Hello,

We sell toys for babies and toddlers to supermarket chains. They choose their range again every spring and drop a toy after one safety complaint, so we need something that holds its place for several years.

Please design a standing activity robot for children from about twelve months. It has a heart in its chest that spins and lights up when the child pushes on the head, and it plays sounds. Give small hands at least ten things to push, turn or slide. The heart must keep turning for a moment after the hand lets go. The robot must still be fun when the cells are flat. We expect to sell 100,000 a year.

It has to fit our shelf box: at most 280 mm high, 210 mm wide and 90 mm deep, in any position of its parts. With cells it should weigh no more than 500 g. It stands on its own feet during play, and children will carry it by whatever they can grab. No push should need more than 10 N.

It runs on two AA cells (3 V). They must be out of reach without a tool, and whatever fastens the lid must stay on it. Parents want to choose between off, soft and loud.

The toy must meet EN 71-1 and ASTM F963. For us that means a fall of 850 mm, a 90 N pull on anything a child can grasp, and a 67 N pull sideways. Nothing that comes off may fit the 31.7 mm small-parts cylinder. Gaps beside moving parts should be under 5 mm or over 12 mm.

The factory moulds plastics and has its own toolroom, printing, welding and assembly lines. Around it are suppliers of die castings, turned and pressed metal, springs, rubber, wood, textiles, circuit boards and electronic parts.

Kind regards,
Product manager, preschool toys

## Design

### What a baby does to it

The hardest loads come from rough play. At 450 g, my mass estimate, a fall from 850 mm brings 0.45 × 9.81 × 0.85 = 3.8 J. Any part that can be grasped sees 90 N along its axis, and some see 67 N across it. A yellow push button 26 mm across flats would fit the small-parts cylinder if it came off, so every control needs a positive hold.

### The head holds nearly everything

The chest has an opening right through it, in which the heart turns. That leaves little room there, so mechanism, boards, speaker and cells go into the head.

The alternative is to put the cells in the feet, which would lower the centre of mass. Their leads would then have to climb past the opening and the arm bearings, and cross the neck. I keep the cells in the head and accept a top-heavy toy. A heel plate behind the shoes, moulded with the legs and stiffened by a rim and ribs, helps it to stand when the antenna is pushed.

The cells lie crosswise, one above the other, behind the gearbox. Behind the seam the depth adds up to 6.8 mm of gearbox, 0.9 of gap, 1.6 of well floor, 14.3 of cell, 0.4 of gap and 2 of door: 26 mm. The head is cocked by 2.5°, and the heart's axis leans with it.

### Turning a push into a spin

A small motor would spin the heart well, but the toy would be dead with flat cells. So the child's push drives it.

A rack is the obvious way. The push is 9 mm long, and 162° of turn from it needs a pinion of only 9 / (0.45π) = 6.4 mm pitch diameter. Its axis would also lie flat, so a bevel pair would have to follow. A twisted blade turns about the vertical directly. With a lead of 20 mm it gives 9 / 20 × 360 = 162°, and gears of 22 and 14 teeth raise that to 255° at the heart, less the play.

At the pins' 3.1 mm radius the helix climbs at 46°. Without friction each newton gives 20 / 2π = 3.2 N·mm. I estimate 1.9 when greased, still to be tested. Allowing 3 N·mm for the heart, the spindle needs 3 × 22 / 14 = 4.7 N·mm, or 2.5 N of push.

The spindle has 1.1 mm of end float. Its dogs overlap the ratchet's teeth by 0.6 mm when driving, so on the return stroke they lift 0.5 mm clear and the heart runs on. Two sprung arms, 0.9 mm thick, slip at an estimated 5.5 N·mm if a child holds the heart.

The return spring has five working coils of 0.5 mm wire, 8.5 mm across their middle: 70,000 × 0.5⁴ / (8 × 8.5³ × 5) = 0.18 N/mm. Fitted 6.7 mm shorter than its free length, it lifts antenna, eyes and slider, 0.3 N together, with 1.2 N, and takes 2.8 N at the end of the push. Wire of 0.6 mm would take 5.8 N and arms of 1.1 mm up to 10 N; with the key's 1.2 N a held heart would then cost the child 17 N.

### A ring that can be pushed, swivelled and carried

The antenna ends in a ring 54 mm across. It stands 21.5 mm above its collar, so that 12.5 mm stay open for a finger when it is pushed; a ring 12 mm lower would close to 0.5 mm. A 67 N pull across it, 60 mm above the collar, makes 4,000 N·mm. The collar alone is about 4 mm long and would have to resist that with a couple of some 1,000 N. So the stem goes on down into the gearbox, where its tail is held about 50 mm lower and sees about 80 N. The slotted stem is then stressed to about 29 MPa at the collar. ABS yields at about 40 MPa, but the slots' notch effect is not counted, so a pull test must decide.

A 21 mm flange under the roof carries the toy. The same flange lands on a rib at the end of the push, so the blow goes into the shells and not into the helix. The eyes are printed on a plate that the push moves down by 9 mm.

### One click for six joints

Cheeks, ears and arms all turn endlessly. A ball and spring in each would be twelve loose pieces. I use six acetal leaf pawls on twelve-notch wheels, all alike. Crossing a notch bends a leaf by 0.7 mm over an 18 mm span, a strain of 6 × 0.9 × 0.7 / 18² = 1.2 %.

An arm weighs about 20 g and its claw sits 12 mm off the axis, so 2.4 N·mm must be held. The click gives an estimated 10 to 20 N·mm. The wrist is cranked by 23°, so the claw rises and falls as the arm turns.

Ears and arms have flanges trapped between two shells. On an arm, 90 N shears a flange 2 mm thick round a 13 mm journal: 90 / (π × 13 × 2) = 1.1 MPa.

### Buttons, gears and mouth

Each button runs in a sleeve at the front and in a tunnel 31 mm further back, so a push on its edge does not jam it. A screwed retainer holds it. Clear of the screw's point, 4 mm of thread hold, and 90 N gives 90 / (π × 2.6 × 4) = 2.8 MPa of shear. The spring takes an estimated 3.1 N at the end of the 5 mm travel, and the key under it 1.2 N.

A pushed button's rim comes down from 11.5 to 6.5 mm above the sunk face, which could trap a finger. A block on the face therefore fills the blue button's head, and seven fins fill the yellow one's, so that a fingertip gets no more than about 5 mm under the rim.

The red gear on the brow turns the yellow one through hidden teeth. The mouth slides 3 mm each way from the middle and moves a bought three-position switch for off, soft and loud. The slot's ends stop the knob, so the switch does not take the child's force.

### Pieces and how they are made

At 100,000 a year the plastic pieces are injection moulded. Shells and knobs are ABS, with walls of 1.8 to 2 mm, draft, and cored hubs. The gearbox's slider, spindle, clutch and gears are acetal or PA6. The heart is translucent red polycarbonate, so that one LED and a light pipe can light it from inside. Its two halves are alike and are welded by ultrasound, as are the arms, which leaves no screws in the child's hand. Cell contacts are stamped from spring steel.

The springs are coiled from stainless wire. Screws, speaker, rubber keys, switch, LED and plugs are bought.

### Leads and assembly

Six leads run from the gearbox to one plug on the main board. Four run from the cells and speaker to another. Slack in those four lets the head open by about 50 mm, enough for fingers to reach the plug.

Knobs enter the face shell from the front; their pawls, wheels and screws follow from behind. The gearbox is built and tried apart, then screwed in over the eyes and mouth. Next comes the finished chest with arms, heart and legs, then the board, ears and yellow gear, and last the rear shell with six screws. The battery door hooks in on two tabs and closes with an M3 screw into a metal insert.

### Check against the brief

- **Size:** met. It is 262 mm high, 191 wide with both claws half raised, and 88 deep from the buttons to the heel plate, against 280, 210 and 90.
- **Mass:** 450 g by estimate, to be weighed.
- **Ten things to do:** met, with twelve: antenna, mouth, and two each of buttons, gears, cheeks, ears and arms.
- **Play without cells:** met; the heart, clicks and gears need none.
- **Heart running on:** to be tested. The heart is light, so the run will be short. If the 3 N·mm allowed above were all friction, it would stop almost at once; weights in its lobes would not cure that alone, so the drag must first be brought far lower.
- **Push under 10 N:** to be tested. By estimate, return spring 2.8, key 1.2 and heart 2.5 make 6.5 N before guide friction. If the heart is held, the clutch adds 2.9 N when well greased and 5.5 N when not, instead of the 2.5: 6.9 to 9.5 N, which leaves little for the guides, so the antenna's key must become softer. The clutch slips only 0.8 N·mm above the 4.7 N·mm that turns the heart, so the trial must also show that it passes them.
- **Standing:** met at rest, missed when a button is pushed, to be tested when the antenna is. The shoes alone reach 29 mm back, and a 9.5 N push slanted more than about 9° to the rear would tip it. The heel plate reaches 46 mm back. At a slant of 14.6°, push and weight hold the toy with (9.2 + 4.4) × 46 = 626 N·mm, and the push tips it with 2.39 × 262 = 626 N·mm. So it stands up to about 14°, against 12° forward over the 39 mm toes; trials with children must show whether that is enough. The yellow button sits about 178 mm up and takes 3.1 + 1.2 = 4.3 N. That tips the toy with 4.3 × 178 = 765 N·mm, and its weight holds it with only 4.4 × 46 = 202 N·mm, so it goes over unless the other hand holds it. Each button's spring and key must be softened until they take less than 1 N together.
- **Off, soft, loud:** missed so far. The switch has all three positions, but the main board's sound circuit is still to be designed: the sounds, the chip that plays them, and the speaker's two levels, which must keep to the sound limits of both standards.
- **Heart lighting up:** missed so far. LED and key are drawn, but the transistor between them must still be added to the main board.
- **Cells:** met. The door needs a screwdriver, and a washer keeps the screw on it.
- **Fall, pulls and small parts:** to be tested. The highest stress worked out above is the antenna's 29 MPa.
- **Gaps:** met at the ring with 12.5 mm, missed in several other places. Under a button's rim 11.5 mm closes to 6.5; the rim must start less than 5 mm above the face, with a shorter travel. Beside the mouth's knob up to 6.3 mm is open; a switch with 2 mm steps would make that 4.3. A claw turned up by hand closes to about 1 mm below the blue ear and 6 mm below the green one. The ears turn about 7 mm off the head's sides. Beside the heart about 8 mm is open, but the clutch limits the heart to 3.5 N·mm, or 0.19 N at its edge. Ears and heart must run within 5 mm of head and chest, and claws and ears must shrink until over 12 mm stays between them, and between lowered claws and shoes, where it is now about 10 mm.
- **Other weak spots:** the arms click lightly, because they share the small knobs' wheel. The cell contacts reach an estimated 1,000 MPa when a cell is pushed against its stop, so their strip must be ordered in a temper that yields above that.
- **Several years:** not shown. Pawls, clutch and helix need a wear trial.
- **Volume:** moulding and stamping suit it, but cavities, cycle times and assembly hours are still to be worked out.

### Pinched fingers and no sound yet

The model that follows has neither the sound circuit nor the LED's transistor, nor the changes to claws, ears, heart, buttons, mouth and antenna key named above. All of them hold up its release.

design.py (build123d, millimetres) builds the pieces and their assembly, and ends with product, the parts list, where each made piece names the folder of its shop programs. Its other words: bodies: what moves as one, the first standing still; joins: how the copies of a body hold; joints: a tree, each at 0 in the pose drawn; stops: copies that meet at the end of a range; loops: pins that close a linkage; couples: gears, screws, belts and cables; followers: pushed along until they touch; springs: their two ends; cables: drawn only; order: each copy with the way it comes from, and how far; show: about six seconds of the product at work; bends: pressed aside as the other moves; yearly: how many are made in a year; spec: the ratings, loads, sizes and flows of such a product; turn: leaves its place by turning. Part 1 of 3:

FILE: design.py
"""Baby activity robot: a hand-driven toy of moulded plastic, with a spinning lit heart and sounds from two AA cells."""

from functools import cache
from math import acos, atan2, cos, degrees, dist, pi, radians, sin, tan

from build123d import *

# Head and chest pieces are drawn lying on their backs: X to the right, Y the height above the floor, Z forward from the seam.

# Moulding and fastening
WALL, THIN, RIB = 2.0, 1.8, 1.4  # head and legs; chest and knobs; ribs
DRAFT, RIB_DRAFT, PIN_DRAFT, FLANK_DRAFT, SHUT_DRAFT = 1.0, 0.6, 0.55, 2, 3  # walls; ribs; core pins; flanks of shafts that lie in the parting; openings in a seam
PLAY, LEAD_IN = 0.15, 0.5  # on each side of a journal; chamfer at the mouth of a fit
DIRECTOR_W, DIRECTOR_H, DIRECTOR_TIP, MELT = 0.7, 0.45, 0.2, 0.1  # the ridge of an ultrasonic weld, and the layer that it melts to
SCREW_D, SCREW_L, PILOT, SCREW_HOLE, SCREW_WELL, BOSS, TOWER = 2.6, 8, 2.1, 2.9, 5.6, 5.8, 8.6
KEY_D, KEY_FLATS, KEY_L, KEY_PLAY, HUB_PILOT = 7.0, 5.4, 4.2, 0.2, 20  # the two-flat hub end that all controls share
NUT_FLATS, NUT_H, LOCKNUT_H, M3_L, INSERT_D, INSERT_L = 5.5, 2.4, 4, 10, 4, 4  # ISO 10511 M3, ISO 7045 M3, heat-set insert M3

# Head: it is cocked to the right about a point of its centre line
COCK, COCK_Y = 2.5, 100
HEAD_CORNERS, HEAD_SAG = [(65.4, 84.2, 20, 4.5), (57.4, 180.6, 16, 3.7)], 6.7  # x, y, radius, bulge of the next side; bulge of the bottom
HEAD_DRAFT, HEAD_EDGE, BACK_EDGE = 2, 6, 13
FRONT, CROWN_R, CROWN_Y = 28, 1200, 95
BACK = -26
LIP = 1.5
PANEL = 20  # the sunk face
INSIDE = PANEL - WALL
PANEL_FOOT = [(57.5, 106, 3, 0.5), (55.3, 166, 3, 3.3)], 8.8
PANEL_MOUTH = [(59.5, 104.8, 4, 0.5), (57.3, 174, 4, 3.3)], 8.6
EYES = [(-13, 125.7, 15.5, 18.7), (12, 127, 17.5, 20.4)]  # centre and half axes of the two lobes
BROWS = [((-29.7, 136), (-27.2, 144), (-20.4, 146.3), (-26, 142.3)), ((14.3, 149.8), (23.2, 151.3), (28.8, 142.6), (22.6, 149.4))]
SMILE = (0.7, 99.8), (8, 99), (12.2, 104.4), (7.6, 100.2)
RELIEF = 0.9
SEAM_Y, SEAM_X = 123.6, 56.6
RIVETS, VENTS = [(-55, 125.8), (-55, 121.4)], [(50.8, 128), (53.6, 128)]
DASHES = [(x, y) for x in (-23.7, 23.7) for y in (86.9, 89.8)]
HEAD_SCREWS = [(-20, 176), (-55, 132), (55, 132), (-48, 89), (48, 89)]  # a sixth runs through the yellow gear
JOINT = 7  # where the rear towers meet the front bosses

# Antenna
STROKE = 9
RING_Y, RING_R, RING_HOLE_R, RING_EDGE, RING_CROWN, RING_RIM, RING_RIB, RING_SPOKES = 235, 27, 11.4, 4.6, 7, 1.8, 1.2, 6
STEM_D, STEM_TOP, STEM_SLOT, STEM_PITCH, STEM_DOT = 16, 209.6, 2.2, 3.5, (189, 3.2)  # dot: height, diameter
COLLAR_R, COLLAR_TOP = 14.5, 186.5
FLANGE_D, FLANGE_TOP, FLANGE_T = 21, 182.4, 2.5
SHANK_D, SHANK_END, TAIL_D, TIP_D, NECK_D, FORK_TOP = 14, 163, 9.2, 9.6, 5, 137  # the tip is guided 50 below the collar
TAIL_TOP, TAIL_SLOT, TAIL_SLOT_TOP = 158, 1.4, 159  # the shank tapers into the tail, above the gearbox cover at full stroke
STOP_Y = FLANGE_TOP - FLANGE_T - STROKE
WEB = 1.0  # half the web between the pockets of ring and ears

# Bolts: centre, across flats, dish, turn of the hexagon; then, the stem's offset, which keeps its sleeve within the head, and its direction
YELLOW_BOLT = (-39.7, 176.6), 26, 14, 21, 3.2, -99
BLUE_BOLT = (-57.4, 152.2), 29.5, 17, 19, 3.2, 0
BOLT_FACE, BOLT_H, BOLT_DISH, BOLT_TRAVEL = 42, 10.5, 1.9, 5
BOLT_FLOOR = 2.3  # the dish's wall, which carries the stem
BOLT_CEILING = BOLT_FACE - BOLT_DISH - BOLT_FLOOR
SLEEVE_D, SLEEVE_TOP, PEDESTAL_GAP, PEDESTAL_CORES = 16, BOLT_CEILING - BOLT_TRAVEL, 0.45, [(76, 105), (240, 272)]
YELLOW_FINS = [(74, 9.8), (99, 9.8), (122, 11), (141, 11), (249, 9.8), (267, 9.8), (286, 9.8)]  # angle about the yellow bolt's stem, and how far out each ends
SLEEVE_BORE, BARREL_D, BARREL_BORE, BARREL_END = 13, 12.7, 10.3, 26.5  # the tube under a bolt's head runs in its sleeve
GUIDE_END, TUNNEL_END, RETAINER_D, RETAINER_L, RETAINER_ARM, RETAINER_ARM_W, RETAINER_SOCKET = 12, 2, 10.4, 10.5, 10.5, 6, 3

# Gears on the brow
COG_R, COG_NOTCHES, NOTCH_R, RED_GAP = 22, 10, 2.7, 0.3
RED_GEAR, RED_NOTCH, RED_CROWN, DIMPLE = (51.8, 164.3), 24, 13, (9.9, 209, 11)  # dimple: radius, angle, diameter
YELLOW_GEAR, YELLOW_NOTCH, YELLOW_HALF = (35.5, 171.8), 92, 3.5
COG_MODULE, RED_TEETH, IDLER_TEETH, YELLOW_TEETH, MESH_Z, TEETH_W = 0.8, 14, 16, 17, 4.4, 12  # an idler joins them; the teeth bear 0.34 N m against a held gear
AXLE_D, AXLE_END, IDLER_POST_D, HUB_SEAT = 6.4, 4.4, 7.4, MESH_Z + TEETH_W + 0.2
PINION_SEAT = TEETH_W - KEY_L  # where the red gear's hub ends in its pinion

# Cheeks, ears, mouth
CHEEK_X, CHEEK_Y, CHEEK_R, CHEEK_GAP, CUP_R, CUP_TOP, CUP_WALL = 45.7, 101.6, 17.8, 0.2, 18.3, 29, 1.4
BAR_ANGLE, BAR_W, SCALLOP_ANGLE = 45, 11, 32
EAR_X, EAR_Y, EAR_BOSS_R, EAR_DISC_D, EAR_HALF = 69.3, 110.7, 13.5, 22, 3.2
EAR_JOURNAL_D, EAR_JOURNAL_L, EAR_FLANGE_D = 12, 4.3, 16
MOUTH_X, MOUTH_Y, MOUTH_KNOB_D, MOUTH_KNOB_TOP, MOUTH_TRAVEL, MOUTH_FLOOR = -1.5, 87.5, 9, 31.5, 3, 22
MOUTH_MARKS, MOUTH_MARK_Y = (-4.5, 0, 4.5), 94.3  # off, soft, loud
MOUTH_PLATE = MOUTH_FLOOR - 1.8, MOUTH_FLOOR - 0.2  # back and front
MOUTH_PLATE_X, MOUTH_PLATE_W, MOUTH_KEEL = (-13, 25.5), 11, -3.8  # from the knob's axis

# Click wheel and its pawl
CLICK_R, CLICKS, CLICK_DEPTH, CLICK_CAP_R, CLICK_CAP = 6.5, 12, 0.5, 7.5, 1.6
PAWL_L, PAWL_SPAN, PAWL_T, PAWL_BACK, PAWL_NOSE, PAWL_PRELOAD, PAWL_GAP = 21, 18, 0.9, 8, 1.2, 0.2, 0.1

# Gearbox
FRAME_Z, COVER_Z = 8.3, -5  # inner faces of frame and cover
FRAME_FRONT = FRAME_Z + WALL
FRAME_SCREWS = [(-37, 124), (37, 124), (-33, 97), (33, 97)]
COVER_SCREWS = [(-33.5, 106), (33.5, 106), (18, 143)]
FRAME_HALF = [(24, 81.3), (30, 84), (30, 92.8), (38, 92.8), (38, 109), (24, 113), (24, 116), (42, 119), (42, 129), (23, 132), (23, 147), (13.5, 152), (13.5, 159)]
COVER_PLAN = [(-29.6, 84.8), (14.5, 84.8), (14.5, 94.2), (29.6, 94.2), (29.6, 101), (38.4, 101), (38.4, 111), (23, 111), (23, 148), (-13, 148), (-13, 126), (-23, 121), (-23, 111), (-38.4, 111), (-38.4, 101), (-29.6, 101)]
PROP_X, PROP_Y = (-7, -4.8), (80.3, 83.5)  # a post of the rear shell backs the frame behind the mouth
EYE_PLATE, EYE_PLATE_T, EYE_PEG, EYE_PEG_D = (-30.5, 31.5, 105, 158), 1.7, (0, 150.5), 4
EYE_BACK = INSIDE - 0.3 - EYE_PLATE_T
SLIDER_HALF, SLIDER_NECK, SLIDER_Z, SLIDER_FOOT, SLIDER_TOE, SLIDER_TOP = 11, 7, FRAME_Z - 0.2 - THIN, 110.4, 14, 155.5
SPRING_D, SPRING_WIRE, SPRING_FOOT, SPRING_TOP = 9, 0.5, 104, 123.5  # five working coils, 26.2 long when free
BOLT_SPRING_D, BOLT_SPRING_WIRE = 9.4, 0.6
HEART_X, MODULE, PINION_TEETH, WHEEL_TEETH, WHEEL_Y, WHEEL_W = 2, 1, 14, 22, 87.5, 4
WHEEL_TOP = WHEEL_Y + WHEEL_W
SPINDLE_X = HEART_X - MODULE * (PINION_TEETH + WHEEL_TEETH) / 2
SPINDLE_D, HELIX_LEAD, HELIX_WIDE, HELIX_THICK, HELIX_TOP = 4, 20, 8, 2.6, 111.9
NUT_Y, NUT_PIN_D, NUT_PIN_X, NUT_PLAY = 110, 2.9, 3.1, 0.6  # the play is along the helix
RATCHET_R, RATCHET_TEETH, RATCHET_RISE, RATCHET_GAP, RATCHET_T, DOGS = 5.5, 12, 0.9, 0.3, 2.2, 2
FLOAT, THRUST_PADS = 1.1, (83.2, 118.2)  # the spindle's end play between the faces that its two points bear on; at rest it stands on the lower one
RATCHET_Y = WHEEL_TOP + RATCHET_RISE + RATCHET_GAP  # underside of the spindle's flange
HELIX_FOOT = RATCHET_Y + 2.6
LOWER_RIB, PINION_RIB, SPINDLE_RIB = WHEEL_Y - 0.6 - THIN, WHEEL_TOP + 0.6, HELIX_TOP + FLOAT + 1.6  # where the split bearings begin
PINION_FOOT_D, PINION_TOP_D, PINION_BORE, PINION_FOOT, PINION_SLOT = 10, 8, 4.6, 81.3, 6
CLUTCH_R, CLUTCH_NOTCHES, CLUTCH_DEPTH, CLUTCH_NOSE, CLUTCH_ARM_T, CLUTCH_ARC, CLUTCH_WEB = 7.7, 10, 0.5, 1.5, 0.9, 100, 1.3

# Electrics
BOARD_T, KEY_SWITCH, KEY_SWITCH_H, KEY_BODY_H, KEY_STEM_D, KEY_PEG_D, KEY_PEG_X = 1.6, 8, 6, 2.6, 4, 1.2, 3.2
KEY_CLOSES, KEY_PRESS, KEY_TRAVEL = 1.0, 1.6, 2.2  # the rubber domes are pressed to the middle of their overtravel
BOARD_Z = GUIDE_END - WALL - BOLT_TRAVEL + KEY_PRESS - KEY_SWITCH_H  # front face of the main board
MAIN_BOARD = [(-48.4, 129), (-15.5, 129), (-15.5, 169.5), (-34.5, 169.5), (-37, 167.6), (-48.4, 167.6)]
BOARD_SCREWS = [(-43, 134), (-21, 164), (-32.5, 165.3)]
LAMP_BOARD_Y = SLIDER_FOOT - STROKE + KEY_PRESS - KEY_SWITCH_H - BOARD_T
LAMP_BOARD_X, FRAME_TABS, COVER_TAB, LAMP_KEY = (-7, 29), [(-5, 1), (20, 26)], (4, 12), (9.8, 0)
LAMP_PADS, LED_PITCH, LED_HOLE, LED_STANDOFF = [(16.3 + 2.2 * k, 3) for k in range(6)], 2.54, 0.9, 5
REAR_SOCKET, GEARBOX_SOCKET, SOCKET_PITCH, SOCKET_H, PLUG_H = ((-35, 149), 4), ((-36.6, 141), 6), 2, 6, 8  # JST PH: middle, poles
LOOM_Y, LOOM_Z, LOOM_PITCH = 99, -15, 1.3
LOOM_GUIDES = [(-5, LOOM_Y + 1.6), (11.7, LOOM_Y - 5 * LOOM_PITCH - 1.5)]
SWITCH_X, SWITCH_BODY, SWITCH_LEVER, SWITCH_LEVER_L, SWITCH_PIN_L, SWITCH_HOLE = 20, (16, 7, 7), 3, 10, 2.5, 1
SWITCH_Y, SWITCH_Z = LAMP_BOARD_Y - SWITCH_BODY[1] / 2, FRAME_Z - 0.2  # its lever, its face
OFF, COMMON, SOFT, LOUD = range(4)  # the switch's pins, from left to right
CELL_D, CELL_L, CELL_PITCH, WELL_Y, WELL_L = 14.3, 50.3, 15, 120, 55.4  # IEC LR6
CELL_NUB, CELL_ROOM, CONTACT_GROOVE, LIP_GAP, LIP_H = 1.2, 50.7, 1, 8, 12  # the lips that hold the contacts stop a cell, 50.5 long at most, before its tongues yield
CELL_Z = BACK + WALL + 0.4 + CELL_D / 2
WELL_FLOOR = CELL_Z + CELL_D / 2
WELL_BACK = WELL_FLOOR + 1.6
DOOR_X, DOOR_HALF, DOOR_SCREW_X, DOOR_TABS, DOOR_BOSS_D, DOOR_SWING = (-33, 41), 17.5, 34.6, (-8, 8), 9.2, 35
DOOR_SEAT = BACK + 2.5  # under the screw's head
INSERT_Z = DOOR_SEAT + 4.2
STRIP_T, CONTACT_W, CONTACT_H, TAIL_W, TAIL_FOLD, TONGUE_W, TONGUE_L, TONGUE_GAP, STRIP_R = 0.2, 11, 14, 4, 3, 6, 8.5, 0.8, 1.0
CONTACT_PLACES, BRIDGE_PLACES = [0], [-CELL_PITCH / 2, CELL_PITCH / 2]
SPEAKER, SPEAKER_D, SPEAKER_H, SPEAKER_SCREW_X = (0, 153.5), 28, 6.5, 20
SPEAKER_Z, SPEAKER_TAG_H, PAD_D, PAD_T = BACK + WALL + 1, 3.6, 8, 3
CLAMP_Z = SPEAKER_Z + SPEAKER_H + PAD_T - 1  # the foam pad is squeezed by a third

# Chest
CHEST_CORNERS, CHEST_SAG = [(31, 39, 9, 2.2), (35.3, 76.7, 7, 0)], 8
WINDOW_CORNERS, WINDOW_SAG = [(15.5, 39.6, 12, 3.2), (27.9, 65.5, 4, 0), (19.5, 72.3, 5, 0)], 3
CHEST_TOP, CHEST_FRONT, CHEST_SLOPE, CHEST_DRAFT, CHEST_EDGE = 76.7, 22.4, 8, 3, 4
BIB_HALF, BIB_H = 17, 3.2
WAIST_HALF, WAIST_Y, WAIST_TOP, WAIST_FRONT = 28.3, 29, 44, 14.3
SHOULDER_X, SHOULDER_Y, SHOULDER_DROOP, SHOULDER_L, SHOULDER_ROOT, SHOULDER_FACE, SHOULDER_FRONT = 42, 58.5, 13, 14, 14.8, 13.4, 14.5
CHEST_SCREWS = [(x * 29, 71.2) for x in (-1, 1)] + [(x * 21.5, 35.6) for x in (-1, 1)]
LEG_SCREWS, LEG_SEAT, LEG_RIB_END = [(-11.5, 0), (11.5, 0)], WAIST_Y - 3.5, WAIST_Y - 8
CHEST_SEAT, CHEST_SPIGOT, NECK_HALF, NECK_FRONT = 1.4, 4.8, 17.5, 16
NECK_SCREWS, LUG_D, LUG_WEB, LUG_ROOT, LUG_FRONT, LUG_BACK, LUG_SOCKET = [(-35, 87.4), (35, 87.4)], 9.2, 3.2, (28.5, 75.4), 12.8, 14, 4

# Heart: half its outline, from the tip round to the cleft
HEART_SIDE, HEART_TIP, HEART_CLEFT = [(4, 39.3), (10.6, 44.2), (16, 51.2), (18.3, 59), (16.2, 65.6), (10, 69), (4, 67.7)], 38.4, 66.2
HEART_Y, HEART_HALF, HEART_PINS = 56, 16.5, (14.6, 58)
GLINTS = [((8.7, 60.9, 9), 5), ((10.1, 55.6, 10.5), 3)]  # centres and radii of two beads on one lobe
HUB_D, HUB_BORE, HUB_SHOULDER, HUB_TOP = 9, 5.4, 81, 84.4
PIPE_D, PIPE_TIP, PIPE_CONE, PIPE_COLLAR = 3.3, 57, 7, (68, 69.2)  # the light pipe
PIVOT_D, PIVOT_FOOT, PIVOT_L, PIVOT_HEAD, PIVOT_BOSS_R, PIVOT_BOSS_TOP = 2, 33.6, 8, (3.6, 0.8), 8, 37.8
HEART_COLLAR_D, COLLAR_TUBE_D, COLLAR_GROOVE, COLLAR_END = 17, 12.4, (71.9, 73.6), 80.5

# Arms
UPPER_ARM_R, CRANK_X, CRANK, CUFF_R, CLAW_REACH = 9.2, 4.2, 23, 10, 30.2
CLAW_R, CLAW_W, CLAW_HALF, CLAW_OPEN, CLAW_EDGE = 15.9, 12.4, 17, 50, 4.8
CUFF_STUD = 7.2, 10, 3.2  # along the wrist, length, width
ARM_JOURNAL_D, ARM_JOURNAL_L, ARM_FLANGE_D, ARM_TONGUE, TONGUE_FREE = 13, 2, 17, 1.3, (14, 2 * CUFF_R + 3)  # the wrist has no tongue over this length and width

# Legs, drawn standing: the right shoe's plan, and how it shrinks toward the top of the toe
SHOE_PLAN = [(22, -38.5), (34, -36), (44, -30), (50.5, -20), (51.5, -8), (48, 6), (41, 18), (31, 26), (18, 28), (4, 25), (-4, 14), (-5, -6), (-2.5, -19), (3.5, -27), (10.5, -35)]
SHOE_PEAK = (31.5, -14)
SHOE_LEVELS = [(4.2, 0.99), (8, 0.97), (12, 0.935), (16, 0.865), (19.5, 0.75), (22, 0.59), (23.7, 0.38), (24.5, 0.17), (24.7, 0.03)]
WELT_H, WELT_OUT, SHOE_BLEND = 4.2, 0.9, 5
HEEL_HALF, HEEL_END, HEEL_L, HEEL_H = 30, 46, 34, 4  # the plate behind the shoes; it begins inside them
LEG_HALF, LEG_DEPTH, LEG_DRAFT = 32.6, 32, 3.5
HIP_TOP, HIP_FOOT = 37.5, 14
SOLE_SCREWS = [(way * x, y, end) for way in (-1, 1) for x, y, end in ((32, -23, 20.5), (22, 19.5, 12))]  # x, y, end of the pilot
SOLE_SEAT, SOLE_GATE = 2.6, (0, -6)

CUT = Mode.SUBTRACT
ORIGIN = [(0, 0)]
COCKED = Pos(0, COCK_Y) * Rot(0, 0, -COCK) * Pos(0, -COCK_Y)  # the head's frame within the chest's
ALONG_Y, ALONG_Z = Rot(0, 0, 90), Rot(0, -90, 0) * Rot(90, 0, 0)  # lay a turned shape along Y or Z


def polar(radius, angle, about=(0, 0)):
    return about[0] + radius * cos(radians(angle)), about[1] + radius * sin(radians(angle))


def slope(angle):
    return tan(radians(angle))


def bearing(a, b):
    return degrees(atan2(b[1] - a[1], b[0] - a[0]))


def meshed(turn, teeth, toward, other_teeth):
    """How far a second gear, which lies in the direction toward, is turned to mesh with the first."""
    return toward + 180 + ((toward - turn) * teeth - 180) / other_teeth


def stem_place(bolt):
    return Pos(*polar(bolt[4], bolt[5], bolt[0])) * Rot(0, 0, bolt[5])


def key_switch_place(bolt):
    return polar(bolt[4] + RETAINER_ARM, bolt[5], bolt[0])


def key_pegs(place, turn):
    return [polar(KEY_PEG_X, turn + side, place) for side in (-90, 90)]


def lug_place(screw):
    """In the head's frame: on a neck screw's axis, with X toward the lug's root on the chest. And how far off that root is."""
    root = tuple((COCKED.inverse() * Pos(LUG_ROOT[0] * screw[0] / abs(screw[0]), LUG_ROOT[1])).position)[:2]
    return Pos(*screw) * Rot(0, 0, bearing(screw, root)), dist(screw, root)


BOLTS = [YELLOW_BOLT, BLUE_BOLT]
RED_REACH, YELLOW_REACH, COG_SPAN = COG_MODULE * (RED_TEETH + IDLER_TEETH) / 2, COG_MODULE * (YELLOW_TEETH + IDLER_TEETH) / 2, dist(RED_GEAR, YELLOW_GEAR)
RED_TURN = bearing(RED_GEAR, YELLOW_GEAR) + degrees(acos((RED_REACH**2 + COG_SPAN**2 - YELLOW_REACH**2) / (2 * RED_REACH * COG_SPAN)))
IDLER = polar(RED_REACH, RED_TURN, RED_GEAR)
IDLER_TURN = meshed(RED_TURN, RED_TEETH, RED_TURN, IDLER_TEETH)
YELLOW_TURN = meshed(IDLER_TURN, IDLER_TEETH, bearing(IDLER, YELLOW_GEAR), YELLOW_TEETH)
CHEEKS = [(-CHEEK_X, CHEEK_Y), (CHEEK_X, CHEEK_Y)]
CHEEK_SEATS = [Pos(x, y, INSIDE - 0.2) * Rot(0, 0, 90 if x > 0 else -90) for x, y in CHEEKS]
EARS = [Pos(-EAR_X, EAR_Y) * Rot(0, 0, 180), Pos(EAR_X, EAR_Y)]
SHOULDERS = [Pos(-SHOULDER_X, SHOULDER_Y) * Rot(0, 0, 180 + SHOULDER_DROOP), Pos(SHOULDER_X, SHOULDER_Y) * Rot(0, 0, -SHOULDER_DROOP)]
EAR_WHEEL, ARM_WHEEL = -EAR_JOURNAL_L - THIN, -ARM_JOURNAL_L - WALL  # where the click wheels begin, along their axes
WRIST = Pos(CRANK_X, 0) * Rot(0, 0, -CRANK)


# Features of mouldings


def drafted(root, tip, draft, sketch=None):
    """Solids from a sketch (the last one, if none is given) that run from the height root to the height tip, narrowing by the draft."""
    solids = extrude(sketch, amount=abs(tip - root), mode=Mode.PRIVATE).solids()
    if draft:
        solids = [solid.draft(solid.faces() - solid.faces().filter_by(Plane.XY), Plane.XY, draft) for solid in solids]
    return [Pos(0, 0, root) * (solid if tip > root else solid.mirror(Plane.XY)) for solid in solids]


def pad(root, tip, draft=DRAFT, mode=Mode.ADD, at=Location()):
    """Adds the last sketch as a drafted pad, or cuts it as a pocket."""
    add([at * solid for solid in drafted(root, tip, draft)], mode=mode)


def both_faces(root, draft=DRAFT, sketch=None):
    """Sinks a sketch into both faces of a piece, down to its web."""
    pockets = drafted(root, WEB, draft, sketch)
    add(pockets + [pocket.mirror(Plane.XY) for pocket in pockets], mode=CUT)


def post(places, d, tip, root, mode=Mode.ADD, draft=RIB_DRAFT, at=Location()):
    """Round bosses, or the holes that core pins leave: d across at the tip, wider toward the root."""
    length = abs(tip - root)
    pin = Solid.make_cone(d / 2, d / 2 + length * slope(draft), length) if draft else Solid.make_cylinder(d / 2, length)
    add([at * Pos(x, y, tip) * Rot(180 * (root < tip), 0, 0) * pin for x, y in places], mode=mode)


def bore(places, d, z0, z1, at=Location()):
    post(places, d, z0, z1, CUT, 0, at)


def pilot(places, mouth, end, mode=Mode.ADD, at=Location()):
    """Holes for tapping screws, which narrow from their mouths."""
    post(places, PILOT - 2 * abs(end - mouth) * slope(PIN_DRAFT), end, mouth, mode, PIN_DRAFT, at)


def rib(xs, ys, tip, root, mode=Mode.ADD, draft=RIB_DRAFT, at=Location()):
    """A rib or a pocket that spans xs and ys at its tip, and is wider toward the root."""
    wide, deep, high = abs(xs[1] - xs[0]), abs(ys[1] - ys[0]), abs(tip - root)
    more = high * slope(draft)
    wedge = Pos(-wide / 2, deep / 2) * Rot(90, 0, 0) * Solid.make_wedge(wide, high, deep, -more, -more, wide + more, deep + more)
    add(at * Pos(sum(xs) / 2, sum(ys) / 2, tip) * Rot(180 * (root < tip), 0, 0) * wedge, mode=mode)


def countersink(places, d, mouth, way, mode=Mode.SUBTRACT, at=Location()):
    """The lead-in of a round hole that runs up (1) or down (-1) from its mouth."""
    post(places, d - 0.2, mouth + way * (LEAD_IN + 0.1), mouth - way * 0.01, mode, 45, at)


def key_socket(mouth, depth):
    """The socket for a two-flat hub end, with its lead-in; it runs down from its mouth."""
    add(drafted(mouth, mouth - depth, 0, key_section(KEY_PLAY)), mode=CUT)
    add(drafted(mouth, mouth - LEAD_IN - 0.1, 45, key_section(KEY_PLAY + 2 * LEAD_IN)), mode=CUT)


def about(middle, width):
    return middle - width / 2, middle + width / 2


def turned(profile, mode=Mode.ADD, at=Location(), rounds=()):
    """A round shape on the X axis from (x, radius) points; rounds: (point's index, fillet radius). Its seam lies on the parting."""
    with BuildSketch() as section:
        Polygon(*dict.fromkeys([(profile[0][0], 0), *profile, (profile[-1][0], 0)]), align=None)
        for index, radius in rounds:
            fillet(section.vertices().sort_by_distance((*profile[index], 0))[0], radius)
    add(at * revolve(section.sketch, Axis.X, mode=Mode.PRIVATE), mode=mode)


def steps(start, *lands):
    """The profile of a stepped shaft: from start, each land is (diameter, where it ends)."""
    ends = [start, *(end for _, end in lands)]
    return [(x, d / 2) for (d, _), a, b in zip(lands, ends, ends[1:]) for x in (a, b)]


def parted(start, *lands):
    """As steps, for a shaft or its room that lies in the parting of its mould: shoulders and ends lean back."""
    ends, radii, profile = [start, *(end for _, end in lands)], [0, *(d / 2 for d, _ in lands), 0], []
    for x, before, after in zip(ends, radii, radii[1:]):
        back = (after - before) * slope(FLANK_DRAFT)
        profile += [(x + min(back, 0), before), (x + max(back, 0), after)]
    return profile


def crown(top, radius, y=0):
    """Cuts the part down to a shallow dome."""
    add(Pos(0, y, top - radius) * Rot(90, 0, 0) * Solid.make_sphere(radius), mode=Mode.INTERSECT)


def top_edges(part):
    return max(part.faces(), key=lambda face: face.center().Z).outer_wire().edges()


def keep_side(side):
    """Keeps what lies before (1) or behind (-1) the seam."""
    split(bisect_by=Plane.XY, keep=Keep.TOP if side > 0 else Keep.BOTTOM)


def outline(corners, sag, inset=0.0):
    """A symmetric outline of arcs with rounded corners, from the corners of its right half; inset moves it inward."""
    ring = [*corners, *((-x, y, r, b) for (x, y, r, _), b in zip(corners[::-1], [*(c[3] for c in corners[-2::-1]), sag]))]
    sides, points = [], []
    for a, b in zip(ring, ring[1:] + ring[:1]):
        chord = Vector(b[:2]) - Vector(a[:2])
        inward, turn = chord.normalized().rotate(Axis.Z, 90), 2 * degrees(atan2(2 * a[3], chord.length))
        sides.append((inward.rotate(Axis.Z, -turn), Vector(a[:2]) + chord / 2 + inward * (inset - a[3]), inward.rotate(Axis.Z, turn)))
    for corner, before, after in zip(ring, sides[-1:] + sides[:-1], sides):
        points.append(Vector(corner[:2]) + (before[2] + after[0]) * (inset / (1 + before[2].dot(after[0]))))
    with BuildSketch() as shape:
        with BuildLine():
            for corner, side, a, b in zip(ring, sides, points, points[1:] + points[:1]):
                ThreePointArc(a, side[1], b) if corner[3] else Line(a, b)
        make_face()
        for corner, point in zip(ring, points):
            fillet(shape.vertices().sort_by_distance(point)[0], corner[2] - inset)
    return shape.sketch


def key_section(more=0.0, d=KEY_D, flats=KEY_FLATS):
    with BuildSketch() as section:
        Circle((d + more) / 2)
        Rectangle(2 * d, flats + more, mode=Mode.INTERSECT)
    return section.sketch


def spur_section(teeth, module=MODULE, thinned=0.1):
    """Involute teeth of 20 degrees, one of them on +X, thinned for backlash."""
    pitch = module * teeth / 2
    base, root, tip = pitch * cos(radians(20)), pitch - 1.25 * module, pitch + module
    involute = lambda r: degrees(tan(acos(base / r)) - acos(base / r))
    half = lambda r: 90 / teeth - degrees(thinned / 2 / pitch) + involute(pitch) - involute(max(r, base))
    flanks = [[polar(r, way * half(r)) for r in (root, base, (base + tip) / 2, tip)] for way in (-1, 1)]
    with BuildLine() as tooth:
        for flank in flanks:
            Line(*flank[:2])
            ThreePointArc(*flank[1:])
        Line(flanks[0][-1], flanks[1][-1])
        Line(flanks[1][0], polar(root, 360 / teeth - half(root)))
    return Face(Wire([Rot(0, 0, 360 * k / teeth) * edge for k in range(teeth) for edge in tooth.edges()]))


def cog_teeth(teeth, root, tip):
    """Teeth of the train on the brow. Neighbours are drafted opposite ways, which gives 0.2 of backlash all along."""
    with BuildSketch() as section:
        add(spur_section(teeth, COG_MODULE, 0))
    add(drafted(root, tip, PIN_DRAFT, section.sketch))


def crescent(start, outer, end, inner):
    with BuildSketch() as shape:
        with BuildLine():
            ThreePointArc(start, outer, end)
            ThreePointArc(end, inner, start)
        make_face()
        fillet(shape.vertices(), 0.15)
    return shape.sketch


def click_seat(at, root, pawl):
    """The cradle and end stop of a click wheel on the X axis and, in a front shell, the ledges for its pawl."""
    end = -KEY_L - CLICK_CAP
    rib((end + 0.1, -KEY_L - 0.1), about(0, 2 * CLICK_CAP_R + 5), 0, root, at=at)
    rib((end - 4.5, end + 0.5), about(0, RIB), 0, root, at=at)
    if pawl:
        for way in (-1, 1):
            rib((-KEY_L - 0.2, RIB), (way * PAWL_SPAN / 2, way * (PAWL_L / 2 + 1.8)), PAWL_BACK - 2.5, root, at=at)


def click_room(at, journal_d, journal_l, flange_d, wheel, pawl):
    """The room of an ear's or an arm's journal, flange, click wheel and pawl."""
    turned([*parted(wheel - KEY_L - CLICK_CAP - 0.4, (2 * (CLICK_CAP_R + PLAY), wheel - 0.2), (flange_d + 0.8, 0.2 - journal_l), (journal_d + 2 * PLAY, 1))[:-1], (2, 0)], at=at)
    if pawl:
        rib((wheel - KEY_L, wheel), about(0, PAWL_L + 0.3), PAWL_BACK, 1, at=at)


# Head


@cache
def head_body(side, inset=0.0):
    """One half of the head, or with an inset the room in it, which runs past the seam."""
    past = WALL if inset else 0
    with BuildPart() as body:
        with BuildSketch():
            add(outline(HEAD_CORNERS, HEAD_SAG, inset - past * slope(HEAD_DRAFT)))
        pad(-past, FRONT + 2 if side > 0 else -BACK - inset, HEAD_DRAFT)
        if side > 0:
            crown(FRONT - inset, CROWN_R - inset, CROWN_Y)
        fillet(top_edges(body), (HEAD_EDGE if side > 0 else BACK_EDGE) - inset)
    return body.part if side > 0 else body.part.mirror(Plane.XY)


@cache
def face_form(inset=0.0):
    """The front half with its sunk face, which leaves the brow, the side rims and the chin standing."""
    floor = PANEL - inset
    with BuildPart() as form:
        add(head_body(1, inset))
        add(Solid.make_loft([(Pos(0, 0, z) * outline(*rim, -inset)).face().outer_wire() for rim, z in ((PANEL_FOOT, floor), (PANEL_MOUTH, floor + 9))], ruled=True), mode=CUT)
        post([RED_GEAR], 2 * (COG_R + 0.8 + inset), floor, FRONT + 2, CUT, 6)
        post(CHEEKS, 2 * (CUP_R + 0.8 * inset), floor, FRONT + 2, CUT, DRAFT)
        if inset:
            for bolt in BOLTS:
                post(ORIGIN, SLEEVE_BORE + 2.6 * inset, floor, FRONT + 2, CUT, at=stem_place(bolt))
    return form.part


def pedestal():
    """The blue bolt's head slides down over it, so that no finger gets under the head's rim."""
    centre, flats, _, turn, _, _ = BLUE_BOLT
    top = SLEEVE_TOP - 0.5
    with BuildPart() as block:
        with BuildSketch() as plan:
            with Locations(centre):
                RegularPolygon(flats / 2 - THIN - PEDESTAL_GAP, 6, major_radius=False, rotation=turn)
            add(outline(HEAD_CORNERS, HEAD_SAG, WALL + 0.4), mode=Mode.INTERSECT)
            fillet(plan.vertices(), 1.6)
        pad(INSIDE + 0.7, top, RIB_DRAFT)
        with BuildSketch():  # cored on both sides of the sleeve
            for start, end in PEDESTAL_CORES:
                SlotArc(Edge.make_circle(SLEEVE_D / 2 + 1.5, Plane(stem_place(BLUE_BOLT).position), start, end), 2.8)
        pad(top, INSIDE, RIB_DRAFT, CUT)
        add(face_form(WALL / 2), mode=CUT)
    return block.part


def seam_bosses(side):
    """Halves of the antenna's collar and of the ears' bosses."""
    with BuildPart() as bosses:
        turned([(FLANGE_TOP + 0.3, COLLAR_R + 0.6), (COLLAR_TOP - 0.2, COLLAR_R - 2.5), (COLLAR_TOP, STEM_D / 2)], at=ALONG_Y, rounds=[(1, 3)])
        for ear in EARS:
            turned([(-4.2, EAR_BOSS_R + 0.5), (-0.2, EAR_BOSS_R - 1), (0, EAR_JOURNAL_D / 2)], at=ear, rounds=[(1, 1.2)])
        keep_side(side)
    return bosses.part


def seam_ribs(root):
    """The antenna's stop, hung from the roof, and the seats of the ears' click wheels."""
    rib(about(0, FLANGE_D + 3), (STOP_Y - THIN, STOP_Y), 0, root)
    for way in (-1, 1):
        rib(about(way * (FLANGE_D / 2 + 1.4), RIB), (STOP_Y - 1, COLLAR_TOP), 0, root)
    for ear in EARS:
        click_seat(ear * Pos(EAR_WHEEL, 0), root, root > 0)


def seam_openings(side):
    """The room of what passes through the head's seam: antenna, ears, yellow gear, the heart's collar and the chest's lugs."""
    with BuildPart() as openings:
        turned([*parted(STOP_Y - 4, (SHANK_D + 1.3, STOP_Y), (FLANGE_D + 1.1, FLANGE_TOP + 0.2), (STEM_D + 3 * PLAY, COLLAR_TOP + 1))[:-1], (COLLAR_TOP + 2, 0)], at=ALONG_Y)
        for ear in EARS:
            click_room(ear, EAR_JOURNAL_D, EAR_JOURNAL_L, EAR_FLANGE_D, EAR_WHEEL, side > 0)
        rib((YELLOW_GEAR[0] - 20.2, YELLOW_GEAR[0] + 28), (YELLOW_GEAR[1] - 4, YELLOW_GEAR[1] + 20), side * (YELLOW_HALF + 0.6), -side * 2, draft=SHUT_DRAFT)
        turned(steps(COLLAR_GROOVE[1], (COLLAR_TUBE_D + 0.2, COLLAR_END + 2)), at=Pos(HEART_X, 0) * ALONG_Y)
        for place, length in map(lug_place, NECK_SCREWS):
            rib((LUG_D / 2 - 0.4, length + 1), about(0, LUG_WEB + 0.4), side * (LUG_FRONT - 0.6), -side * 2, draft=SHUT_DRAFT, at=place)
    return openings.part


def mouth_slot(more=0.0):
    """Its ends stop the knob, so that no hand bears on the switch."""
    with BuildPart() as slot:
        with BuildSketch():
            with Locations((MOUTH_X, MOUTH_Y)):
                SlotCenterToCenter(2 * MOUTH_TRAVEL - 0.5, MOUTH_KNOB_D + 1.1 + more)
        pad(FRONT + 2, MOUTH_FLOOR, 2)
    return slot.part


@cache
def make_face_shell():
    deep = FRONT + 2
    with BuildPart() as ribs:
        seam_ribs(deep)
        post(HEAD_SCREWS, BOSS, JOINT, deep)
        post([*FRAME_SCREWS, *NECK_SCREWS], BOSS, FRAME_FRONT, deep)
        for x, y in NECK_SCREWS:  # tied to the floor
            rib(about(x, 4.4), (CHEST_TOP, y), LUG_FRONT + 0.2, deep)
        post(BOARD_SCREWS, BOSS, BOARD_Z, deep)
        post([RED_GEAR, YELLOW_GEAR], KEY_D + 3.2, HUB_SEAT, deep)
        post([YELLOW_GEAR], AXLE_D - 0.2, AXLE_END, HUB_SEAT)
        turned([(MESH_Z, IDLER_POST_D / 2 - 0.1 - LEAD_IN), (MESH_Z + LEAD_IN, IDLER_POST_D / 2 - 0.1), (deep, IDLER_POST_D / 2 + 0.13)], at=Pos(*IDLER) * ALONG_Z)
        post([IDLER], IDLER_POST_D + 4, HUB_SEAT, deep)
        for gear in (RED_GEAR, YELLOW_GEAR):  # webs that tie the idler's post to its neighbours
            rib((0, RED_REACH), about(0, 5), HUB_SEAT, deep, at=Pos(*IDLER) * Rot(0, 0, bearing(IDLER, gear)))
        for place in map(stem_place, BOLTS):  # slotted tunnels, tied to the wall, in which the bolts' retainers run
            post(ORIGIN, RETAINER_D + 2 * THIN, TUNNEL_END, deep, at=place)
            rib((-SLEEVE_D, 0), about(0, 7), TUNNEL_END + 0.2, deep, at=place)
            post(ORIGIN, RETAINER_D + 0.2, GUIDE_END, 0, CUT, PIN_DRAFT, place)
            countersink(ORIGIN, RETAINER_D + 0.4, TUNNEL_END, 1, at=place)
            rib((0, RETAINER_ARM), about(0, RETAINER_ARM_W + 0.4), GUIDE_END, 0, CUT, at=place)
        add(mouth_slot(3))
        for end in MOUTH_PLATE_X:  # rails before both ends of the mouth slider
            rib(about(MOUTH_X + end, 2 * MOUTH_TRAVEL + 3), about(MOUTH_Y + MOUTH_KEEL, RIB), MOUTH_FLOOR, deep)
        for way in (-1, 1):  # and guides beside it
            rib(about(SWITCH_X - 8, RIB), (MOUTH_Y + way * (MOUTH_PLATE_W / 2 + 0.25), MOUTH_Y + way * MOUTH_PLATE_W), MOUTH_PLATE[0] - 1.2, deep)
        for x, way in zip(EYE_PLATE[:2], (-1, 1)):  # rails of the eye plate
            rib((x + way * 0.25, x + way * (0.25 + RIB)), (EYE_PLATE[2] + 1, EYE_PLATE[3]), EYE_BACK - 0.4, deep)
            rib(about(way * 20, 6), (EYE_PLATE[3] + 0.3, EYE_PLATE[3] + 0.3 + RIB), EYE_BACK - 0.4, deep)  # it is laid against these, and so meets the slider
        for seat in CHEEK_SEATS:  # holders of the cheeks' pawls
            for way in (-1, 1):
                rib((way * PAWL_SPAN / 2, way * (PAWL_L / 2 + 1.6)), about(PAWL_BACK - PAWL_T / 2, 4), -KEY_L, 2, at=seat)
    with BuildPart() as collars:  # the cheeks' cups and the bolts' sleeves
        post(CHEEKS, 2 * (CUP_R + CUP_WALL), CUP_TOP, INSIDE + 0.5, draft=1.2)
        chamfer(collars.edges().group_by(Axis.Z)[-1], 0.5)
        for bolt in BOLTS:
            post(ORIGIN, SLEEVE_D, SLEEVE_TOP, INSIDE + 0.5, at=stem_place(bolt))
        add(pedestal())
        for angle, end in YELLOW_FINS:  # they fill the yellow bolt's head, as the pedestal fills the blue one's
            rib((SLEEVE_D / 2 - 0.8, end), about(0, RIB), SLEEVE_TOP - 0.5, INSIDE + 0.5, at=stem_place(YELLOW_BOLT) * Rot(0, 0, angle))
        add(seam_bosses(1))
    with BuildPart() as wells:
        post(CHEEKS, 2 * CUP_R, PANEL, deep, draft=DRAFT)
        for bolt in BOLTS:
            post(ORIGIN, SLEEVE_BORE, PANEL, BOLT_FACE, at=stem_place(bolt))
            countersink(ORIGIN, SLEEVE_BORE + 0.1, SLEEVE_TOP, -1, Mode.ADD, stem_place(bolt))
        with BuildSketch():  # smile and panel line
            add(crescent(*SMILE))
            with Locations((0, SEAM_Y)):
                Rectangle(2 * SEAM_X, 0.8)
            with Locations(SMILE[2]):
                SlotOverall(3.6, 0.8, rotation=-35)
        pad(PANEL + 0.1, PANEL - 0.6, 0)
    with BuildPart() as relief:  # brows, vents, rivets, the dashes on the chin, and the bearings of the knobs
        with BuildSketch():
            for brow in BROWS:
                add(crescent(*brow))
            with Locations(*VENTS):
                SlotOverall(4.6, 1.5, rotation=90)
        pad(PANEL - 0.5, PANEL + RELIEF, 0)
        add([Pos(x, y, PANEL - 0.4) * Rot(90, 0, 0) * Solid.make_sphere(1.25) for x, y in RIVETS])
        with BuildSketch():
            with Locations(*DASHES):
                SlotOverall(5.2, 2)
        pad(FRONT - 1.2, FRONT + 0.6, 8)
        with BuildSketch():  # the marks that the mouth slider is set by
            with Locations((MOUTH_X + MOUTH_MARKS[0], MOUTH_MARK_Y)):
                Circle(0.8)
            for strokes, x in enumerate(MOUTH_MARKS[1:], 2):
                with Locations(*[(MOUTH_X + x + 1.1 * (k - (strokes - 1) / 2), MOUTH_MARK_Y) for k in range(strokes)]):
                    SlotOverall(0.6 + 0.6 * strokes, 0.55, rotation=90)
        pad(FRONT - 0.3, FRONT + 0.3, 0)
        post([*CHEEKS, RED_GEAR], KEY_D + 3.4, PANEL + 4.5, PANEL - 1, draft=DRAFT)
    with BuildPart() as holes:
        with BuildSketch() as eyes:
            for x, y, wide, high in EYES:
                with Locations((x, y)):
                    Ellipse(wide, high)
            fillet([v for v in eyes.vertices() if abs(v.X) < 5], 1)
        pad(INSIDE - 0.2, PANEL + 1, 0)
        add(mouth_slot())
        post([*CHEEKS, RED_GEAR], KEY_D + 2 * PLAY, HUB_SEAT, deep, draft=DRAFT)
        with BuildSketch():
            with Locations(*map(stem_place, BOLTS)):
                add(key_section(1.1))
        pad(PANEL, GUIDE_END, RIB_DRAFT)
        for seat in CHEEK_SEATS:
            rib(about(0, PAWL_L + 0.3), (PAWL_BACK - PAWL_T - 0.15, PAWL_BACK), 0.2, -KEY_L - 0.1, at=seat)
        for places, mouth in ((HEAD_SCREWS[1:], JOINT), ([*FRAME_SCREWS, *NECK_SCREWS], FRAME_FRONT), (BOARD_SCREWS, BOARD_Z), ([YELLOW_GEAR], AXLE_END)):
            pilot(places, mouth, INSIDE + 0.6)
        pilot(HEAD_SCREWS[:1], JOINT, PANEL + 2)
        post([IDLER], IDLER_POST_D - 4, INSIDE, MESH_Z - 1)
    with BuildPart() as shell:
        add(face_form())
        add(collars.part)
        add(wells.part, mode=CUT)
        add(relief.part)
        with BuildSketch():  # rebate for the rear shell's lip
            add(outline(HEAD_CORNERS, HEAD_SAG, WALL / 2 - 0.05))
        rebate = drafted(0, LIP + 0.2, HEAD_DRAFT)[0]
        add((face_form(WALL) + rebate) - ribs.part, mode=CUT)
        add(holes.part, mode=CUT)
        add(seam_openings(1), mode=CUT)
    return shell.part


def battery_well(more=0.0):
    """The room for the cells, the door and its screw, as the outside of the rear shell has it."""
    with BuildPart() as well:
        rib(about(0, WELL_L + 2 * more), about(WELL_Y, 2 * CELL_PITCH + 2 * more), WELL_FLOOR + more * 1.6 / THIN, BACK - 1)
        with BuildSketch():
            with Locations((sum(DOOR_X) / 2, WELL_Y)):
                RectangleRounded(DOOR_X[1] - DOOR_X[0] + 0.4 + 2 * more, 2 * (DOOR_HALF + 0.2 + more), 3.2 + more)
        pad(BACK - 1, BACK + WALL + more, 0)
        post([(DOOR_SCREW_X, WELL_Y)], DOOR_BOSS_D + 0.6 + 1.8 * more, DOOR_SEAT + 1.6 + more * 2.6 / THIN, BACK - 1)
    return well.part


def contact_lips():
    """They stand before the edges of the contacts, which slide down behind them. A cell's end meets them 0.2 beyond its place; at plus, its nub passes between."""
    with BuildPart() as lips:
        for x, y in TAILS:
            way, stop = x / abs(x), CELL_ROOM / 2 - CELL_NUB * (x * (y - WELL_Y) < 0)
            for side in (-1, 1):
                rib((way * (stop + 0.13), way * (WELL_L / 2 - CONTACT_GROOVE)), (y + side * LIP_GAP / 2, y + side * (CELL_PITCH / 2 + (0.5 if side * (y - WELL_Y) > 0 else 0.05))), WELL_FLOOR - LIP_H, WELL_FLOOR + 0.5)
    return lips.part


def lead_clip(at, slots, height):
    """A rib of the rear shell across leads that run along X, with slots into which they are pressed."""
    rib(about(0, RIB), (min(slots) - 2.2, max(slots) + 2.2), height + 1.8, BACK, at=at)
    for slot in slots:
        rib(about(0, 3), about(slot, 1), height - 0.6, height + 2, CUT, at=at)


def door_tab_windows():
    with BuildPart() as windows:
        for y in DOOR_TABS:
            rib((DOOR_X[0] - 3.5, DOOR_X[0] + 3.2), about(WELL_Y + y, 6.6), BACK + WALL, BACK + 5)
    return windows.part


def rear_towers():
    """Places of the rear shell's screws, and the heights at which their towers end."""
    return [(HEAD_SCREWS, JOINT), ([YELLOW_GEAR], AXLE_END)]


TAILS = [(way * (WELL_L / 2 - 0.5), WELL_Y + row * CELL_PITCH / 2) for way in (-1, 1) for row in (-1, 1)]
SPEAKER_TAGS = [polar(11.5, angle) for angle in (125, 150)]
CELL_CLIP, CELL_LANES = (151, LOOM_Z + 1), (-26.2, -28.6)  # y and z; x of each lead
SPEAKER_CLIP = (-17, 0.3, SPEAKER_Z + SPEAKER_TAG_H + 0.5)  # x, how far above its tag a lead passes, z
SPEAKER_SCREWS = [(SPEAKER[0] + way * SPEAKER_SCREW_X, SPEAKER[1]) for way in (-1, 1)]

@cache
def make_rear_shell():
    floor, door_screw = BACK + WALL, [(DOOR_SCREW_X, WELL_Y)]
    with BuildPart() as ribs:
        add(battery_well(THIN))
        seam_ribs(BACK)
        post([*HEAD_SCREWS, YELLOW_GEAR], TOWER + 0.4, -YELLOW_HALF - 0.7, BACK)
        post([SPEAKER], SPEAKER_D + 0.3 + 2 * RIB, SPEAKER_Z + 2.5, BACK)
        post(SPEAKER_SCREWS, BOSS, CLAMP_Z, BACK)
        post(door_screw, 2 * INSERT_D + 0.4, INSERT_Z + INSERT_L, BACK)
        rib(PROP_X, (CHEST_TOP, PROP_Y[1]), 0, BACK)
        post(NECK_SCREWS, LUG_D + 2 * THIN + 0.3, LUG_SOCKET - LUG_BACK, BACK)  # sockets for the chest's lugs
        post(NECK_SCREWS, LUG_D + 0.2, -LUG_BACK - 0.1, 0, CUT)
        post(NECK_SCREWS, LUG_D - 1.6, floor, -LUG_BACK, CUT)
        countersink(NECK_SCREWS, LUG_D + 0.3, LUG_SOCKET - LUG_BACK, -1)
        lead_clip(Pos(0, CELL_CLIP[0]) * Rot(0, 0, -90), CELL_LANES, CELL_CLIP[1])
        lead_clip(Pos(SPEAKER_CLIP[0], SPEAKER[1] + SPEAKER_CLIP[1]), [y for _, y in SPEAKER_TAGS], SPEAKER_CLIP[2])
    with BuildPart() as holes:
        for places, end in rear_towers():
            post(places, SCREW_WELL, end - WALL, BACK - 1, draft=0.5)
            post(places, SCREW_HOLE, end - WALL, end, draft=0)
        # Battery well with the contacts' lips, the ridge between the cells, their poles' signs, slots for the contacts' tails, windows for the door's tabs, seat of the insert
        add(battery_well())
        add(contact_lips(), mode=CUT)
        rib(about(0, CELL_L - 8), about(WELL_Y, RIB), WELL_FLOOR - 3.4, WELL_FLOOR + 0.5, CUT)
        for x, y in TAILS:
            for size in [(5, 1), (1, 5)] if x * (y - WELL_Y) < 0 else [(5, 1)]:
                rib(about(0.65 * x, size[0]), about(y, size[1]), WELL_FLOOR + 0.3, WELL_FLOOR - 0.1, draft=0)
            rib(about(x, 1), about(y, TAIL_W + 0.2), WELL_FLOOR, WELL_BACK + 0.1, draft=0)
        add(door_tab_windows())
        turned(steps(DOOR_SEAT, (6.6, DOOR_SEAT + 2.4), (3.4, INSERT_Z), (INSERT_D, INSERT_Z + INSERT_L + 0.5)), at=Pos(DOOR_SCREW_X, WELL_Y) * ALONG_Z)
        # Speaker seat and grille
        turned(steps(floor, (SPEAKER_D - 3, SPEAKER_Z), (SPEAKER_D + 0.3, SPEAKER_Z + 3)), at=Pos(*SPEAKER) * ALONG_Z)
        post([SPEAKER, *(polar(r, 360 * k / n, SPEAKER) for r, n in ((4.8, 6), (9.6, 12)) for k in range(n))], 2, BACK - 1, floor + 0.5, draft=0)
        pilot(SPEAKER_SCREWS, CLAMP_Z, floor)
    with BuildPart() as shell:
        add(head_body(-1))
        add(seam_bosses(-1))
        with BuildSketch():
            add(outline(HEAD_CORNERS, HEAD_SAG, WALL / 2 + 0.05))
        pad(0, LIP, HEAD_DRAFT)
        chamfer(top_edges(shell), 0.35)
        rib(about(0, FLANGE_D + 4.8), (STOP_Y, COLLAR_TOP + 2), 0, LIP + 1, CUT, SHUT_DRAFT)  # the lip stops short of the antenna's ribs
        add(head_body(-1, WALL) - ribs.part, mode=CUT)
        add(seam_openings(-1), mode=CUT)
        for places, end in rear_towers():
            post(places, TOWER - 0.2, end, -YELLOW_HALF - 1)
        rib((PROP_X[0] + 0.1, PROP_X[1] - 0.1), (PROP_Y[0], PROP_Y[1] - 0.1), FRAME_Z - 0.2, 0)
        add(holes.part, mode=CUT)
    return shell.part


@cache
def make_antenna():
    inner, outer = RING_HOLE_R + RING_RIM, RING_R - RING_RIM
    groove = (outer - inner - 2 * RING_RIB) / 3
    with BuildPart() as antenna:
        with BuildSketch(Plane.XZ) as section:
            with BuildLine():
                crest = [(RING_HOLE_R + 0.2, RING_EDGE), ((RING_R + RING_HOLE_R) / 2, RING_CROWN), (RING_R - 0.2, RING_EDGE)]
                Line((RING_HOLE_R, 0), crest[0])
                ThreePointArc(*crest)
                Line(crest[2], (RING_R, 0))
                mirror(about=Plane.XZ)
            make_face()
            fillet([v for v in section.vertices() if abs(v.Y) > 1], 1.2)
        add(Pos(0, RING_Y) * Rot(0, 0, 45) * revolve(axis=Axis.Z, mode=Mode.PRIVATE))
        fork = FORK_TOP - WALL - 0.3
        tail = parted(fork - WALL, (TIP_D, fork), (NECK_D, FORK_TOP), (TIP_D, FORK_TOP + WALL), (TAIL_D, TAIL_TOP))
        stem = parted(SHANK_END, (SHANK_D, FLANGE_TOP - FLANGE_T), (FLANGE_D, FLANGE_TOP), (STEM_D, STEM_TOP))
        turned([*tail[:-1], *stem[1:]], at=ALONG_Y, rounds=[(-2, 1.5)])
        # Two quarters with radial ribs, two with ribs along the ring
        with BuildSketch():
            with Locations((0, RING_Y)):
                Circle(outer)
                Circle(inner, mode=CUT)
                for quarter in (0, 180):
                    for k in range(RING_SPOKES + 1):
                        with Locations(Rot(0, 0, quarter - 2 + 90 * k / RING_SPOKES)):
                            Rectangle(RING_R, RING_RIB, align=(Align.MIN, Align.CENTER), mode=CUT)
            for quarter in (88, 268):
                for k in (1, 2):
                    SlotArc(Edge.make_circle(inner + k * (groove + RING_RIB) - RING_RIB / 2, Plane((0, RING_Y, 0)), quarter, quarter + 90), RING_RIB - 0.02, mode=CUT)
        both_faces(RING_CROWN + 0.1, RIB_DRAFT)
        with BuildSketch():
            with Locations((0, (FLANGE_TOP + RING_Y - RING_R) / 2)):
                with GridLocations(STEM_PITCH, 1, 4, 1):
                    SlotOverall(RING_Y - RING_R - FLANGE_TOP - 1, STEM_SLOT + 0.1, rotation=90)
            with Locations((0, STEM_DOT[0])):
                Circle(STEM_DOT[1] / 2, mode=CUT)
            # Two slots core the shank; the tail has a single narrow one, which leaves it strong across the ring
            for count, width, low, high in ((2, STEM_SLOT, TAIL_SLOT_TOP + RING_RIB, FLANGE_TOP - FLANGE_T - 1), (1, TAIL_SLOT, FORK_TOP + WALL + 0.4, TAIL_SLOT_TOP)):
                with Locations((0, (low + high) / 2)):
                    with GridLocations(STEM_PITCH, 1, count, 1):
                        SlotOverall(high - low, width, rotation=90)
        both_faces(STEM_D / 2 + 0.1, RIB_DRAFT)
    return antenna.part


@cache
def make_eye_plate():
    """Its front takes the print of the eyes, which is left off."""
    x0, x1, y0, y1 = EYE_PLATE
    with BuildPart() as plate:
        with BuildSketch() as plan:
            with Locations(((x0 + x1) / 2, (y0 + y1) / 2)):
                Rectangle(x1 - x0, y1 - y0)
            fillet(plan.vertices().group_by(Axis.Y)[0], 12)
            fillet(plan.vertices().group_by(Axis.Y)[-1], 4)
        pad(EYE_BACK, EYE_BACK + EYE_PLATE_T)
        post([EYE_PEG], EYE_PEG_D, SLIDER_Z - 0.5, EYE_BACK)
        chamfer(plate.edges().sort_by(Axis.Z)[0], LEAD_IN)
        pilot([EYE_PEG], SLIDER_Z - 0.5, EYE_BACK, CUT)
    return plate.part


# Controls on the head: their Z is counted from the sunk face


def keyed_hub(end, root):
    """A knob's journal, with the two flats and the pilot for its wheel."""
    post(ORIGIN, KEY_D, end, root)
    for way in (-1, 1):
        rib(about(0, KEY_D), (way * KEY_FLATS / 2, way * KEY_D), end + KEY_L + 0.1, end - 1, CUT)
    pilot(ORIGIN, end, min(end + HUB_PILOT, root - THIN), CUT)


def bolt_head(bolt, inset=0.0):
    _, flats, dish, turn, _, _ = bolt
    face = BOLT_FACE - PANEL
    with BuildPart() as head:
        with BuildSketch() as hexagon:
            RegularPolygon(flats / 2 - inset, 6, major_radius=False, rotation=turn)
            fillet(hexagon.vertices(), 2.6 - inset * 0.8)
        pad(face - BOLT_H - inset / 2, face - inset, 1.5)
        fillet(top_edges(head), 2 - inset * 0.8)
        post(ORIGIN, dish - 0.6 + 2 * inset, face - BOLT_DISH - inset * BOLT_FLOOR / THIN, face + 1, CUT, 8)
    return head.part


def make_bolt(bolt):
    stem, end = Pos(*polar(bolt[4], bolt[5])) * Rot(0, 0, bolt[5]), GUIDE_END - RETAINER_SOCKET - PANEL
    with BuildPart() as barrel:  # it runs in the sleeve and takes the side loads of a fall; the spring lies in it
        post(ORIGIN, BARREL_D, BARREL_END - PANEL, BOLT_FACE - PANEL, draft=PIN_DRAFT)
        chamfer(barrel.edges().sort_by(Axis.Z)[0], 0.3)
        post(ORIGIN, BARREL_BORE - 0.2, BOLT_CEILING - PANEL, 0, CUT, PIN_DRAFT)
    with BuildPart() as room:
        add(bolt_head(bolt, THIN))
        add(stem * barrel.part, mode=CUT)
    with BuildPart() as part:
        add(bolt_head(bolt))
        add(room.part, mode=CUT)
        add(stem * split(barrel.part, Plane.XY.offset(BOLT_CEILING - PANEL - 1), Keep.BOTTOM, mode=Mode.PRIVATE))
        with BuildSketch():  # the flats keep the bolt from turning
            add(key_section(0.5))
        pad(BOLT_CEILING - PANEL + 0.3, end, PIN_DRAFT, at=stem)
        pilot(ORIGIN, end, end + HUB_PILOT, CUT, stem)
    return part.part


def make_yellow_bolt():
    return make_bolt(YELLOW_BOLT)


def make_blue_bolt():
    return make_bolt(BLUE_BOLT)


@cache
def make_bolt_retainer():
    """Keeps a bolt in, and is its rear guide, 31 behind the front one; its arm presses a key when the bolt is pushed home."""
    with BuildPart() as retainer:
        with BuildSketch():
            with Locations((RETAINER_ARM / 2, 0)):
                SlotCenterToCenter(RETAINER_ARM, RETAINER_ARM_W)
        pad(0, -WALL)
        post(ORIGIN, RETAINER_D - 0.2, -RETAINER_L, 0, draft=PIN_DRAFT)
        key_socket(0, RETAINER_SOCKET)
        post(ORIGIN, SCREW_WELL + 0.4, -RETAINER_SOCKET - WALL, -RETAINER_L, CUT)
        bore(ORIGIN, SCREW_HOLE, -RETAINER_L, 0)
    return retainer.part


def cog_section(phase, inset=0.0):
    """The notched rim of the two gears that show."""
    with BuildSketch() as section:
        Circle(COG_R - inset)
        with PolarLocations(COG_R, COG_NOTCHES):
            Circle(NOTCH_R + inset, mode=CUT)
        fillet([v for v in section.vertices() if abs(dist((v.X, v.Y), (0, 0)) - COG_R + inset) < 0.01], 1.5 - inset / 2)
    return Rot(0, 0, phase) * section.sketch


def red_gear_cap(inset=0.0):
    with BuildPart() as cap:
        with BuildSketch():
            add(cog_section(RED_NOTCH - RED_TURN, inset))
        pad(RED_GAP - inset / 2, RED_CROWN + 1)
        crown(RED_CROWN - inset, 110 - inset)
        if not inset:
            fillet(top_edges(cap), 1.1)
        radius, angle, d = DIMPLE
        add(Pos(*polar(radius, angle - RED_TURN), RED_CROWN + 1.4) * Rot(90, 0, 0) * Solid.make_sphere(d / 2 + 0.3 + inset), mode=CUT)
    return cap.part


@cache
def make_red_gear():
    with BuildPart() as gear:
        add(red_gear_cap())
        add(red_gear_cap(THIN), mode=CUT)
        keyed_hub(MESH_Z + PINION_SEAT - PANEL, RED_CROWN - 1.2)
    return gear.part
